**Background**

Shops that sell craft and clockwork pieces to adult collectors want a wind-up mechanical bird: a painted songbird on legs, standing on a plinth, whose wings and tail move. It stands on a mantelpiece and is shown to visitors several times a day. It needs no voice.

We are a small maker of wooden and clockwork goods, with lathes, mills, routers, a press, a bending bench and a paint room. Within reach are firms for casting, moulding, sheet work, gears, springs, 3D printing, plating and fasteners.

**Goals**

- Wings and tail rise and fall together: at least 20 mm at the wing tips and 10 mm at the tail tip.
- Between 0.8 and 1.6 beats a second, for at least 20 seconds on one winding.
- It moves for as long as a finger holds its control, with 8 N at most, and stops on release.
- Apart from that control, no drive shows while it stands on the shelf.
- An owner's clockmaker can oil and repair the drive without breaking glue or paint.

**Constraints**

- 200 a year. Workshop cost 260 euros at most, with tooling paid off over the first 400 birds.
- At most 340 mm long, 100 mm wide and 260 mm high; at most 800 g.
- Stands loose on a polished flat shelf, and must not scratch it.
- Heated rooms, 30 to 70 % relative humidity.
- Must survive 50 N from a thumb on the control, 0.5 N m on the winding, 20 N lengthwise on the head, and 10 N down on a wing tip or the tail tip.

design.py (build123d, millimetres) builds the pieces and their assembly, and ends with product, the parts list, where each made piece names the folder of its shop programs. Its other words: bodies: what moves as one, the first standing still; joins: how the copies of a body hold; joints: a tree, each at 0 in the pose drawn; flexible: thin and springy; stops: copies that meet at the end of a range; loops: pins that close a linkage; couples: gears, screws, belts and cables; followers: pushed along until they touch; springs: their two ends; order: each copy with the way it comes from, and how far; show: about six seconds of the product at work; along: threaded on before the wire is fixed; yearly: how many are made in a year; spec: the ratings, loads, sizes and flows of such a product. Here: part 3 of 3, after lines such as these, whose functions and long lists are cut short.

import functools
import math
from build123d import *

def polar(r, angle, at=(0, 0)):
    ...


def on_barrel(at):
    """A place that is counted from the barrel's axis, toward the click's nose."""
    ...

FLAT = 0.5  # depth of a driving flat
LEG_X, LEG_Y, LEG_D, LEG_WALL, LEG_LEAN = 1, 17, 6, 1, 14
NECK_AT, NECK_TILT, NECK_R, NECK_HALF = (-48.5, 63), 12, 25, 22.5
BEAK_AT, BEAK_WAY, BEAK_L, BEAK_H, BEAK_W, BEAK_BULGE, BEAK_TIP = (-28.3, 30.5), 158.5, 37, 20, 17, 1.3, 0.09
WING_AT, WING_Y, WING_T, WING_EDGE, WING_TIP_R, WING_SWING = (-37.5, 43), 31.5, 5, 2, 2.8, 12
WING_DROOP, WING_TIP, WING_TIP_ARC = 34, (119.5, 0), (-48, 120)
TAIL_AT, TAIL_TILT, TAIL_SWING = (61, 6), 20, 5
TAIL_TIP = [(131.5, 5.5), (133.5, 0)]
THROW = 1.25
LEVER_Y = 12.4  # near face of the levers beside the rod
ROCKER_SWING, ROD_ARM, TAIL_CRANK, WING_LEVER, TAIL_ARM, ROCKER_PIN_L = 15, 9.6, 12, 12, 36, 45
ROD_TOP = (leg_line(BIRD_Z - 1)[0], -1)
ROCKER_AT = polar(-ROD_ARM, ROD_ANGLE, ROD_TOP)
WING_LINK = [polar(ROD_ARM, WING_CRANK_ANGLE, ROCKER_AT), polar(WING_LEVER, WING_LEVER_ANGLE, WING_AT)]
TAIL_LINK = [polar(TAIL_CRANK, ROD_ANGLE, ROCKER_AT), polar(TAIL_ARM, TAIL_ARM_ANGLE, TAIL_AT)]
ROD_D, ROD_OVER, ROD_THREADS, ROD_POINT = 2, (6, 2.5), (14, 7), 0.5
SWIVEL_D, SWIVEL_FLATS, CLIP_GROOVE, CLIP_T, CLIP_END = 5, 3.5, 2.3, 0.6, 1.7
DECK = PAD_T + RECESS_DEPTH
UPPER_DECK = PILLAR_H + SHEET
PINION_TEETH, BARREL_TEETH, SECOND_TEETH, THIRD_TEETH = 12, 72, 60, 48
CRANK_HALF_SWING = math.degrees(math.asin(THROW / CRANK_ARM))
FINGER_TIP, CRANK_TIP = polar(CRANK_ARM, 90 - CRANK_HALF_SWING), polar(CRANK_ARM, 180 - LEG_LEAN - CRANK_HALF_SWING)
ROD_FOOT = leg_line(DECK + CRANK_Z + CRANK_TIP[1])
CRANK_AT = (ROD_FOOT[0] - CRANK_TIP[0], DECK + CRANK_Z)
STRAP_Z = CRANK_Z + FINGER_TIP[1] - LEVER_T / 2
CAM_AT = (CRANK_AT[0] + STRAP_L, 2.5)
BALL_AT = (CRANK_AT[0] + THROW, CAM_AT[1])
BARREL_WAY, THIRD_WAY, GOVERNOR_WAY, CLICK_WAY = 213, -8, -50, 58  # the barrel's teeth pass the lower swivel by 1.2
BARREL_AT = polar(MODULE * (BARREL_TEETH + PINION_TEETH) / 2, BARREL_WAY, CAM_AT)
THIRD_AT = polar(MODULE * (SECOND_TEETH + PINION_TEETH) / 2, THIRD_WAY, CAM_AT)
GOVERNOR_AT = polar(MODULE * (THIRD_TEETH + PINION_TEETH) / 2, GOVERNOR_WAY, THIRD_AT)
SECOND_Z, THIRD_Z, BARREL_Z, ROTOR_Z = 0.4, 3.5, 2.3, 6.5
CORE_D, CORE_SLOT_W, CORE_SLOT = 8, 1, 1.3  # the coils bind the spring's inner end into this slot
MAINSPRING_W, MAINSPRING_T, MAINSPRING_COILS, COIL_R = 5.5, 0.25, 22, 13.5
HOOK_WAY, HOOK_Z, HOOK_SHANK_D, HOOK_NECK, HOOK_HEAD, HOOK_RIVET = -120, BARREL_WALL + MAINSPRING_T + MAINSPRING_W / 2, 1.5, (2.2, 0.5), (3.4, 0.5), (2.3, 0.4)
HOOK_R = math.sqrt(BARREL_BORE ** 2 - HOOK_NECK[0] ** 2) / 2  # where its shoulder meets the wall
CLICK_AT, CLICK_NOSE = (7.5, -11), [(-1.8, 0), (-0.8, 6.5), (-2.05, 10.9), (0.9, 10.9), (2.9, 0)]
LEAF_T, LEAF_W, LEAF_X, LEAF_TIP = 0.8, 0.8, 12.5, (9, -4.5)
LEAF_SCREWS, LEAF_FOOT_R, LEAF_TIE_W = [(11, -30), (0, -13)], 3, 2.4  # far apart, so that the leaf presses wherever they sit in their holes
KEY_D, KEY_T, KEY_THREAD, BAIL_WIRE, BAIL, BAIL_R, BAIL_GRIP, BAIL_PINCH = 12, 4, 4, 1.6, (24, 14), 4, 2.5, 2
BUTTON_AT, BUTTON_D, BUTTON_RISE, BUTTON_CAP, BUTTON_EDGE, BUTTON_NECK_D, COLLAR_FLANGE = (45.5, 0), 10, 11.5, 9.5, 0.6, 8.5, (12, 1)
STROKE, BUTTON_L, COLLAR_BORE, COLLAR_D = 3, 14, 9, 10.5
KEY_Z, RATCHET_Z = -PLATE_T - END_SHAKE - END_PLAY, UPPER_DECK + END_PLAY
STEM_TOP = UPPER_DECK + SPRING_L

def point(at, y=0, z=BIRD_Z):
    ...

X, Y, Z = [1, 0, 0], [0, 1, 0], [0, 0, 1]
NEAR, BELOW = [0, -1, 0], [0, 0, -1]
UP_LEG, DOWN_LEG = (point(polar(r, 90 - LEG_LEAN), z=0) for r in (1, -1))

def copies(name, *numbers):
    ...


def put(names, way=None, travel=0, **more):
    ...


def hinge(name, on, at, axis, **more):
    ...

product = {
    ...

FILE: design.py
    "joins": [
        *([a, b, "glue"] for a, b in [
            *((pad, "Plinth-1") for pad in copies("Plinth pad", 1, 2, 3, 4)), ("Button collar-1", "Plinth-1"), ("Near leg-1", "Foot-1"), ("Far leg-1", "Foot-2"),
            ("Far leg-1", "Far body half-1"), ("Near leg-1", "Near body half-1"), ("Hip pin-1", "Near body half-1"), ("Near body half-1", "Far body half-1"),
            *((pin, "Far body half-1") for pin in (*copies("Dowel", 1, 2, 3), "Neck dowel-2", "Pivot bush-2", "Tail bush-1", "Head-1", "Rocker pin-1", "Stop pin-2")),
            *((pin, "Near body half-1") for pin in (*copies("Dowel", 1, 2, 3), "Neck dowel-1", "Pivot bush-1", "Tail bush-1", "Head-1", "Rocker pin-1", "Stop pin-1")),
            *((part, "Head-1") for part in ("Beak-1", *copies("Neck dowel", 1, 2), *copies("Eye ring", 1, 2), *copies("Pupil", 1, 2))),
            ("Wing hub-1", "Near wing-1"), ("Wing hub-2", "Far wing-1"), ("Tail arm-1", "Tail-1"), ("Brake pad-1", "Brake finger-1")]),
        *([a, b, "glue"] for a, b in [  # threadlocker, which a tool undoes
            ("Pull rod-1", "Upper swivel-1"), ("Button-1", "Button stem-1"),
            *zip(("Rocker-1", "Wing lever-1", "Tail crank-1", "Tail arm-1", "Nut-1"), copies("Shoulder screw", 1, 2, 3, 4, 5)),
            *zip(copies("Nut", 2, 3), copies("Spring screw", 1, 2)),
            *zip(copies("Pivot cap", 1, 2, 3, 4), ("Wing shaft-1", "Wing shaft-1", "Tail pin-1", "Tail pin-1"))]),
        *([a, b, "solder"] for a, b in [  # soft solder
            ("Wing lever-1", "Wing shaft-1"), ("Rocker-1", "Rocker hub-1"), ("Tail crank-1", "Rocker hub-1"),
            ("Governor drum-1", "Top plate-1"), ("Brake finger-1", "Button stem-1")]),
        *([a, b, "press"] for a, b in [  # acetal and the crank pin sit on knurls
            ("Second wheel-1", "Cam arbor-1"), ("Eccentric-1", "Cam arbor-1"), ("Third wheel-1", "Third arbor-1"), ("Governor rotor-1", "Governor arbor-1"),
            ("Barrel lid-1", "Barrel-1"), ("Ball stud-1", "Bell crank-1"), ("Crank pin-1", "Crank post-1")]),
        ["Barrel hook-1", "Barrel-1", "stake"],
    ],
    "joints": [
        {"name": "button", "type": "slide", "on": "frame", "moves": "button", "at": [*BUTTON_AT, DECK], "axis": BELOW, "range": [0, STROKE]},
        hinge("winding", "frame", [*BARREL_AT, DECK], Z, holds_by=["Click-1", "Ratchet wheel-1"]),  # one way, until the spring is tight
        hinge("bail", "winding", [*BARREL_AT, DECK + KEY_Z - KEY_T / 2], Y, range=[0, 180], lifted=True, holds_by=["Key bail-1", "Key hub-1"]),
        hinge("click", "frame", [*on_barrel(CLICK_AT), DECK + RATCHET_Z], Z, range=[-12, 2]),
        hinge("barrel", "frame", [*BARREL_AT, DECK + BARREL_Z], Z, after={"button": STROKE}),
        hinge("cam", "frame", [*CAM_AT, DECK], Z),
        hinge("strap", "cam", [CAM_AT[0] + THROW, CAM_AT[1], DECK + STRAP_Z], Z),
        hinge("third", "frame", [*THIRD_AT, DECK], Z),
        hinge("governor", "frame", [*GOVERNOR_AT, DECK], Z),
        hinge("bell crank", "frame", point(CRANK_AT, LEG_Y, 0), NEAR, range=[0, 2 * CRANK_HALF_SWING]),
        hinge("rod", "bell crank", point(ROD_FOOT, LEVER_Y, 0), NEAR),
        hinge("rocker", "frame", point(ROCKER_AT), Y, range=[0, ROCKER_SWING]),
        hinge("wing link", "rocker", point(WING_LINK[0], LEVER_Y), NEAR),
        hinge("tail link", "rocker", point(TAIL_LINK[0]), NEAR),
        hinge("wings", "frame", point(WING_AT), NEAR, range=[0, WING_SWING]),  # a hand takes them 4 degrees further each way, to the stop pins
        hinge("tail", "frame", point(TAIL_AT), NEAR, range=[0, TAIL_SWING]),  # a hand takes it 4 degrees further each way, until its root meets the body
    ],
    "loops": [  # the first is a ball that slides in the strap's eye
        {"between": ["strap", "bell crank"], "type": "slot", "at": [*BALL_AT, CRANK_AT[1] + FINGER_TIP[1]], "axis": Y, "along": Z},
        {"between": ["rod", "rocker"], "at": point(ROD_TOP, LEVER_Y), "axis": Y},
        {"between": ["wing link", "wings"], "at": point(WING_LINK[1], LEVER_Y), "axis": Y},
        {"between": ["tail link", "tail"], "at": point(TAIL_LINK[1]), "axis": Y},
    ],

    "couples": [
        {"follows": "cam", "drive": "barrel", "ratio": -BARREL_TEETH / PINION_TEETH, "between": ["Cam arbor-1", "Barrel-1"]},
        {"follows": "third", "drive": "cam", "ratio": -SECOND_TEETH / PINION_TEETH, "between": ["Third arbor-1", "Second wheel-1"]},
        {"follows": "governor", "drive": "third", "ratio": -THIRD_TEETH / PINION_TEETH, "between": ["Governor arbor-1", "Third wheel-1"]},
    ],
    "followers": [
        {"joint": "click", "between": ["Click-1", "Ratchet wheel-1"], "toward": 1},
    ],
    "stops": [
        {"joint": "button", "at": 0, "between": ["Brake pad-1", "Governor rotor-1"]},
        {"joint": "button", "at": STROKE, "between": ["Button-1", "Button collar-1"]},
    ],
    "springs": [
        {"copy": "Click spring-1", "from": ["frame", [*on_barrel(LEAF_SCREWS[0]), DECK + UPPER_DECK + LEAF_T / 2]],
         "to": ["click", [*on_barrel(LEAF_TIP), DECK + UPPER_DECK + LEAF_T / 2]]},
        {"copy": "Button spring-1", "from": ["frame", [*BUTTON_AT, DECK + UPPER_DECK]], "to": ["button", [*BUTTON_AT, DECK + STEM_TOP]]},
        {"copy": "Mainspring-1", "from": ["winding", [*polar(CORE_D / 2 - FLAT, CLICK_WAY + 90, BARREL_AT), DECK + BARREL_Z + HOOK_Z]],
         "to": ["barrel", [*polar(HOOK_R - MAINSPRING_T / 2, CLICK_WAY + HOOK_WAY, BARREL_AT), DECK + BARREL_Z + HOOK_Z]]},
    ],
    "order": [
        {"group": "head", "steps": [
            put("Head-1"), put("Beak-1", point(polar(1, BEAK_WAY + NECK_TILT), z=0), 15),
            put("Eye ring-1", NEAR, 5), put("Pupil-1", NEAR, 5), put("Eye ring-2", Y, 5), put("Pupil-2", Y, 5)]},
        {"group": "wing shaft", "steps": [put("Wing shaft-1"), put("Wing lever-1", Y, 30)]},
        {"group": "rocker", "steps": [
            put("Rocker hub-1"), put("Rocker-1", Y, 10), put("Tail crank-1", NEAR, 20), put("Upper swivel-1", Y, 10), put("Clip-1", BELOW, 6)]},
        {"group": "near half", "steps": [put("Near body half-1"), put(["Pivot bush-1", "Stop pin-1"], NEAR, 20)]},
        {"group": "bird", "steps": [  # each lever goes onto its own pivot in the far half, and the links follow
            put("Far body half-1"), put(["Pivot bush-2", "Stop pin-2"], Y, 20), put([*copies("Dowel", 1, 2, 3), "Rocker pin-1", "Tail bush-1"], NEAR, 30),
            put("@rocker", NEAR, 50), put("Pull rod-1", DOWN_LEG, 50), put("@wing shaft", NEAR, 50), put("Tail arm-1", NEAR, 20),
            put("Wing link-1", NEAR, 60), put(copies("Shoulder screw", 1, 2), NEAR, 30), put("Tail link-1", NEAR, 30), put(copies("Shoulder screw", 3, 4), NEAR, 20),
            put("@near half", NEAR, 50),
            put(copies("Neck dowel", 1, 2), point(polar(1, 90 + NECK_TILT), z=0), 15), put("@head", point(polar(1, 90 + NECK_TILT), z=0), 15),
            put("Tail-1", point(polar(1, TAIL_TILT), z=0), 40), put("Tail pin-1", NEAR, 30), put("Pivot cap-3", NEAR, 6), put("Pivot cap-4", Y, 6),
            put("Far leg-1", DOWN_LEG, 110)]},
        {"group": "near leg", "steps": [put("Foot-1"), put("Near leg-1", UP_LEG, 15)]},
        {"group": "near wing", "steps": [put("Near wing-1"), put("Wing hub-1", Y, 8)]},
        {"group": "far wing", "steps": [put("Far wing-1"), put("Wing hub-2", NEAR, 8)]},
        {"group": "barrel", "steps": [
            put("Barrel-1"), put("Barrel hook-1", [*polar(-1, CLICK_WAY + HOOK_WAY), 0], 5), put("Barrel arbor-1", Z, 20),
            put("Mainspring-1", in_place="wound"), put("Barrel lid-1", Z, 12)]},
        {"group": "cam", "steps": [put("Cam arbor-1"), put("Second wheel-1", BELOW, 5), put("Eccentric-1", Z, 8)]},
        {"group": "third", "steps": [put("Third arbor-1"), put("Third wheel-1", Z, 15)]},
        {"group": "governor", "steps": [put("Governor arbor-1"), put("Governor rotor-1", Z, 12), put("Governor shoe-1", X, 8), put("Governor shoe-2", [-1, 0, 0], 8)]},
        {"group": "brake", "steps": [put("Button stem-1"), put("Brake finger-1", BELOW, 10), put("Brake pad-1", Z, 5)]},
        {"group": "top plate", "steps": [
            put("Top plate-1"), put("Governor drum-1", BELOW, 5), put("Click-1", Z, 5), put("Shoulder screw-5", Z, 8),
            put("Click spring-1", Z, 5), put(copies("Spring screw", 1, 2), Z, 6), put(copies("Nut", 1, 2, 3), BELOW, 5)]},
        {"group": "bell crank", "steps": [
            put("Bell crank-1"), put("Ball stud-1", NEAR, 5), put("Lower swivel-1", Y, 10), put("Clip-2", [-1, 0, 0], 6)]},
        {"group": "crank post", "steps": [put("Crank post-1"), put("Crank pin-1", Y, 18), put("@bell crank", NEAR, 12), put("Clip-4", X, 6)]},
        {"group": "barrel and cam", "steps": [put("@cam"), put("@barrel", point(polar(1, BARREL_WAY), z=0)[::2] + [0], 10)]},
        {"group": "movement", "steps": [
            put("Bottom plate-1"), put(copies("Pillar", 1, 2, 3), Z, 5), put(copies("Pillar screw", 1, 2, 3), BELOW, 8), put("@barrel and cam", Z, 25),
            put("@third", path=[[0, 0, 1.2], [4, 0, 0], [0, 0, 20]]), put("@brake", Z, 20), put("@governor", Z, 20),
            put("@crank post", Z, 20), put(copies("Pillar screw", 7, 8), BELOW, 8),
            put("Eccentric strap-1", Z, 8), put("@top plate", Z, 20), put(copies("Pillar screw", 4, 5, 6), Z, 8), put("Ratchet wheel-1", Z, 5), put("Clip-3", [-1, 0, 0], 6)]},
        {"group": "key", "steps": [put("Key hub-1"), put("Key bail-1", in_place="opened")]},
        put("Plinth-1"), put("Button collar-1", Z, 6), put("Foot-2", Z, 10), put(copies("Foot screw", 3, 4), BELOW, 40), put("@bird", UP_LEG, 45),
        put("@near leg", NEAR, 30), put("Hip pin-1", NEAR, 15), put(copies("Foot screw", 1, 2), BELOW, 40),  # pin and screws clock the near leg while its glue is wet
        put("Nut-4", DOWN_LEG, 14),  # it sets the wings' rest
        put("@movement", path=[point(polar(-ROD_OVER[0] - SWIVEL_D / 2, 90 - LEG_LEAN), z=0), [0, 0, -40]]),  # the access hole shows the swivel take the rod's point
        put(copies("Plate screw", 1, 2, 3, 4), BELOW, 20), put("Long nut-1", DOWN_LEG, 16),
        put("Button spring-1", Z, 20), put("Button-1", Z, 15), put("@key", BELOW, 8), put(copies("Plinth pad", 1, 2, 3, 4), BELOW, 5),
        put("@far wing", Y, 14), put("Pivot cap-2", Y, 6), put("@near wing", NEAR, 14), put("Pivot cap-1", NEAR, 6),
    ],
    "show": [
        {"move": {"winding": 360}, "seconds": 1},
        {"move": {"button": STROKE}, "seconds": 0.3},
        {"move": {"barrel": 360}, "seconds": 4.8, "steady": True},
        {"move": {"button": 0}, "seconds": 0.3},
    ],
    "spec": {
        "grams": 610,  # an estimate for beech and brass of this size
        "size": [305, 84, 229],
        "loads": [  # a thumb on the button, a hand on the key, a knock on the head, a finger on the tip of a wing and of the tail
            {"on": "Button-1", "newtons": 50, "way": BELOW}, {"joint": "winding", "newton_metres": 0.5}, {"on": "Head-1", "newtons": 20, "way": X},
            {"on": "Near wing-1", "newtons": 10, "way": BELOW, "at": point(polar(WING_TIP[0], -WING_DROOP, WING_AT), -WING_Y - WING_T / 2)},
            {"on": "Tail-1", "newtons": 10, "way": BELOW, "at": point(polar(TAIL_TIP[0][0], TAIL_TILT, TAIL_AT))}],
        "work": [  # N mm. After six turns the mainspring leaves 9.5 at the cam arbor, where wings, tail and friction ask 4.3
            {"drive": "barrel", "by": "spring", "out": "wings", "travel": WING_SWING, "newtons": 12, "rated": 73},
            {"drive": "barrel", "by": "spring", "out": "tail", "travel": TAIL_SWING, "newtons": 22, "rated": 73}],
    },
}
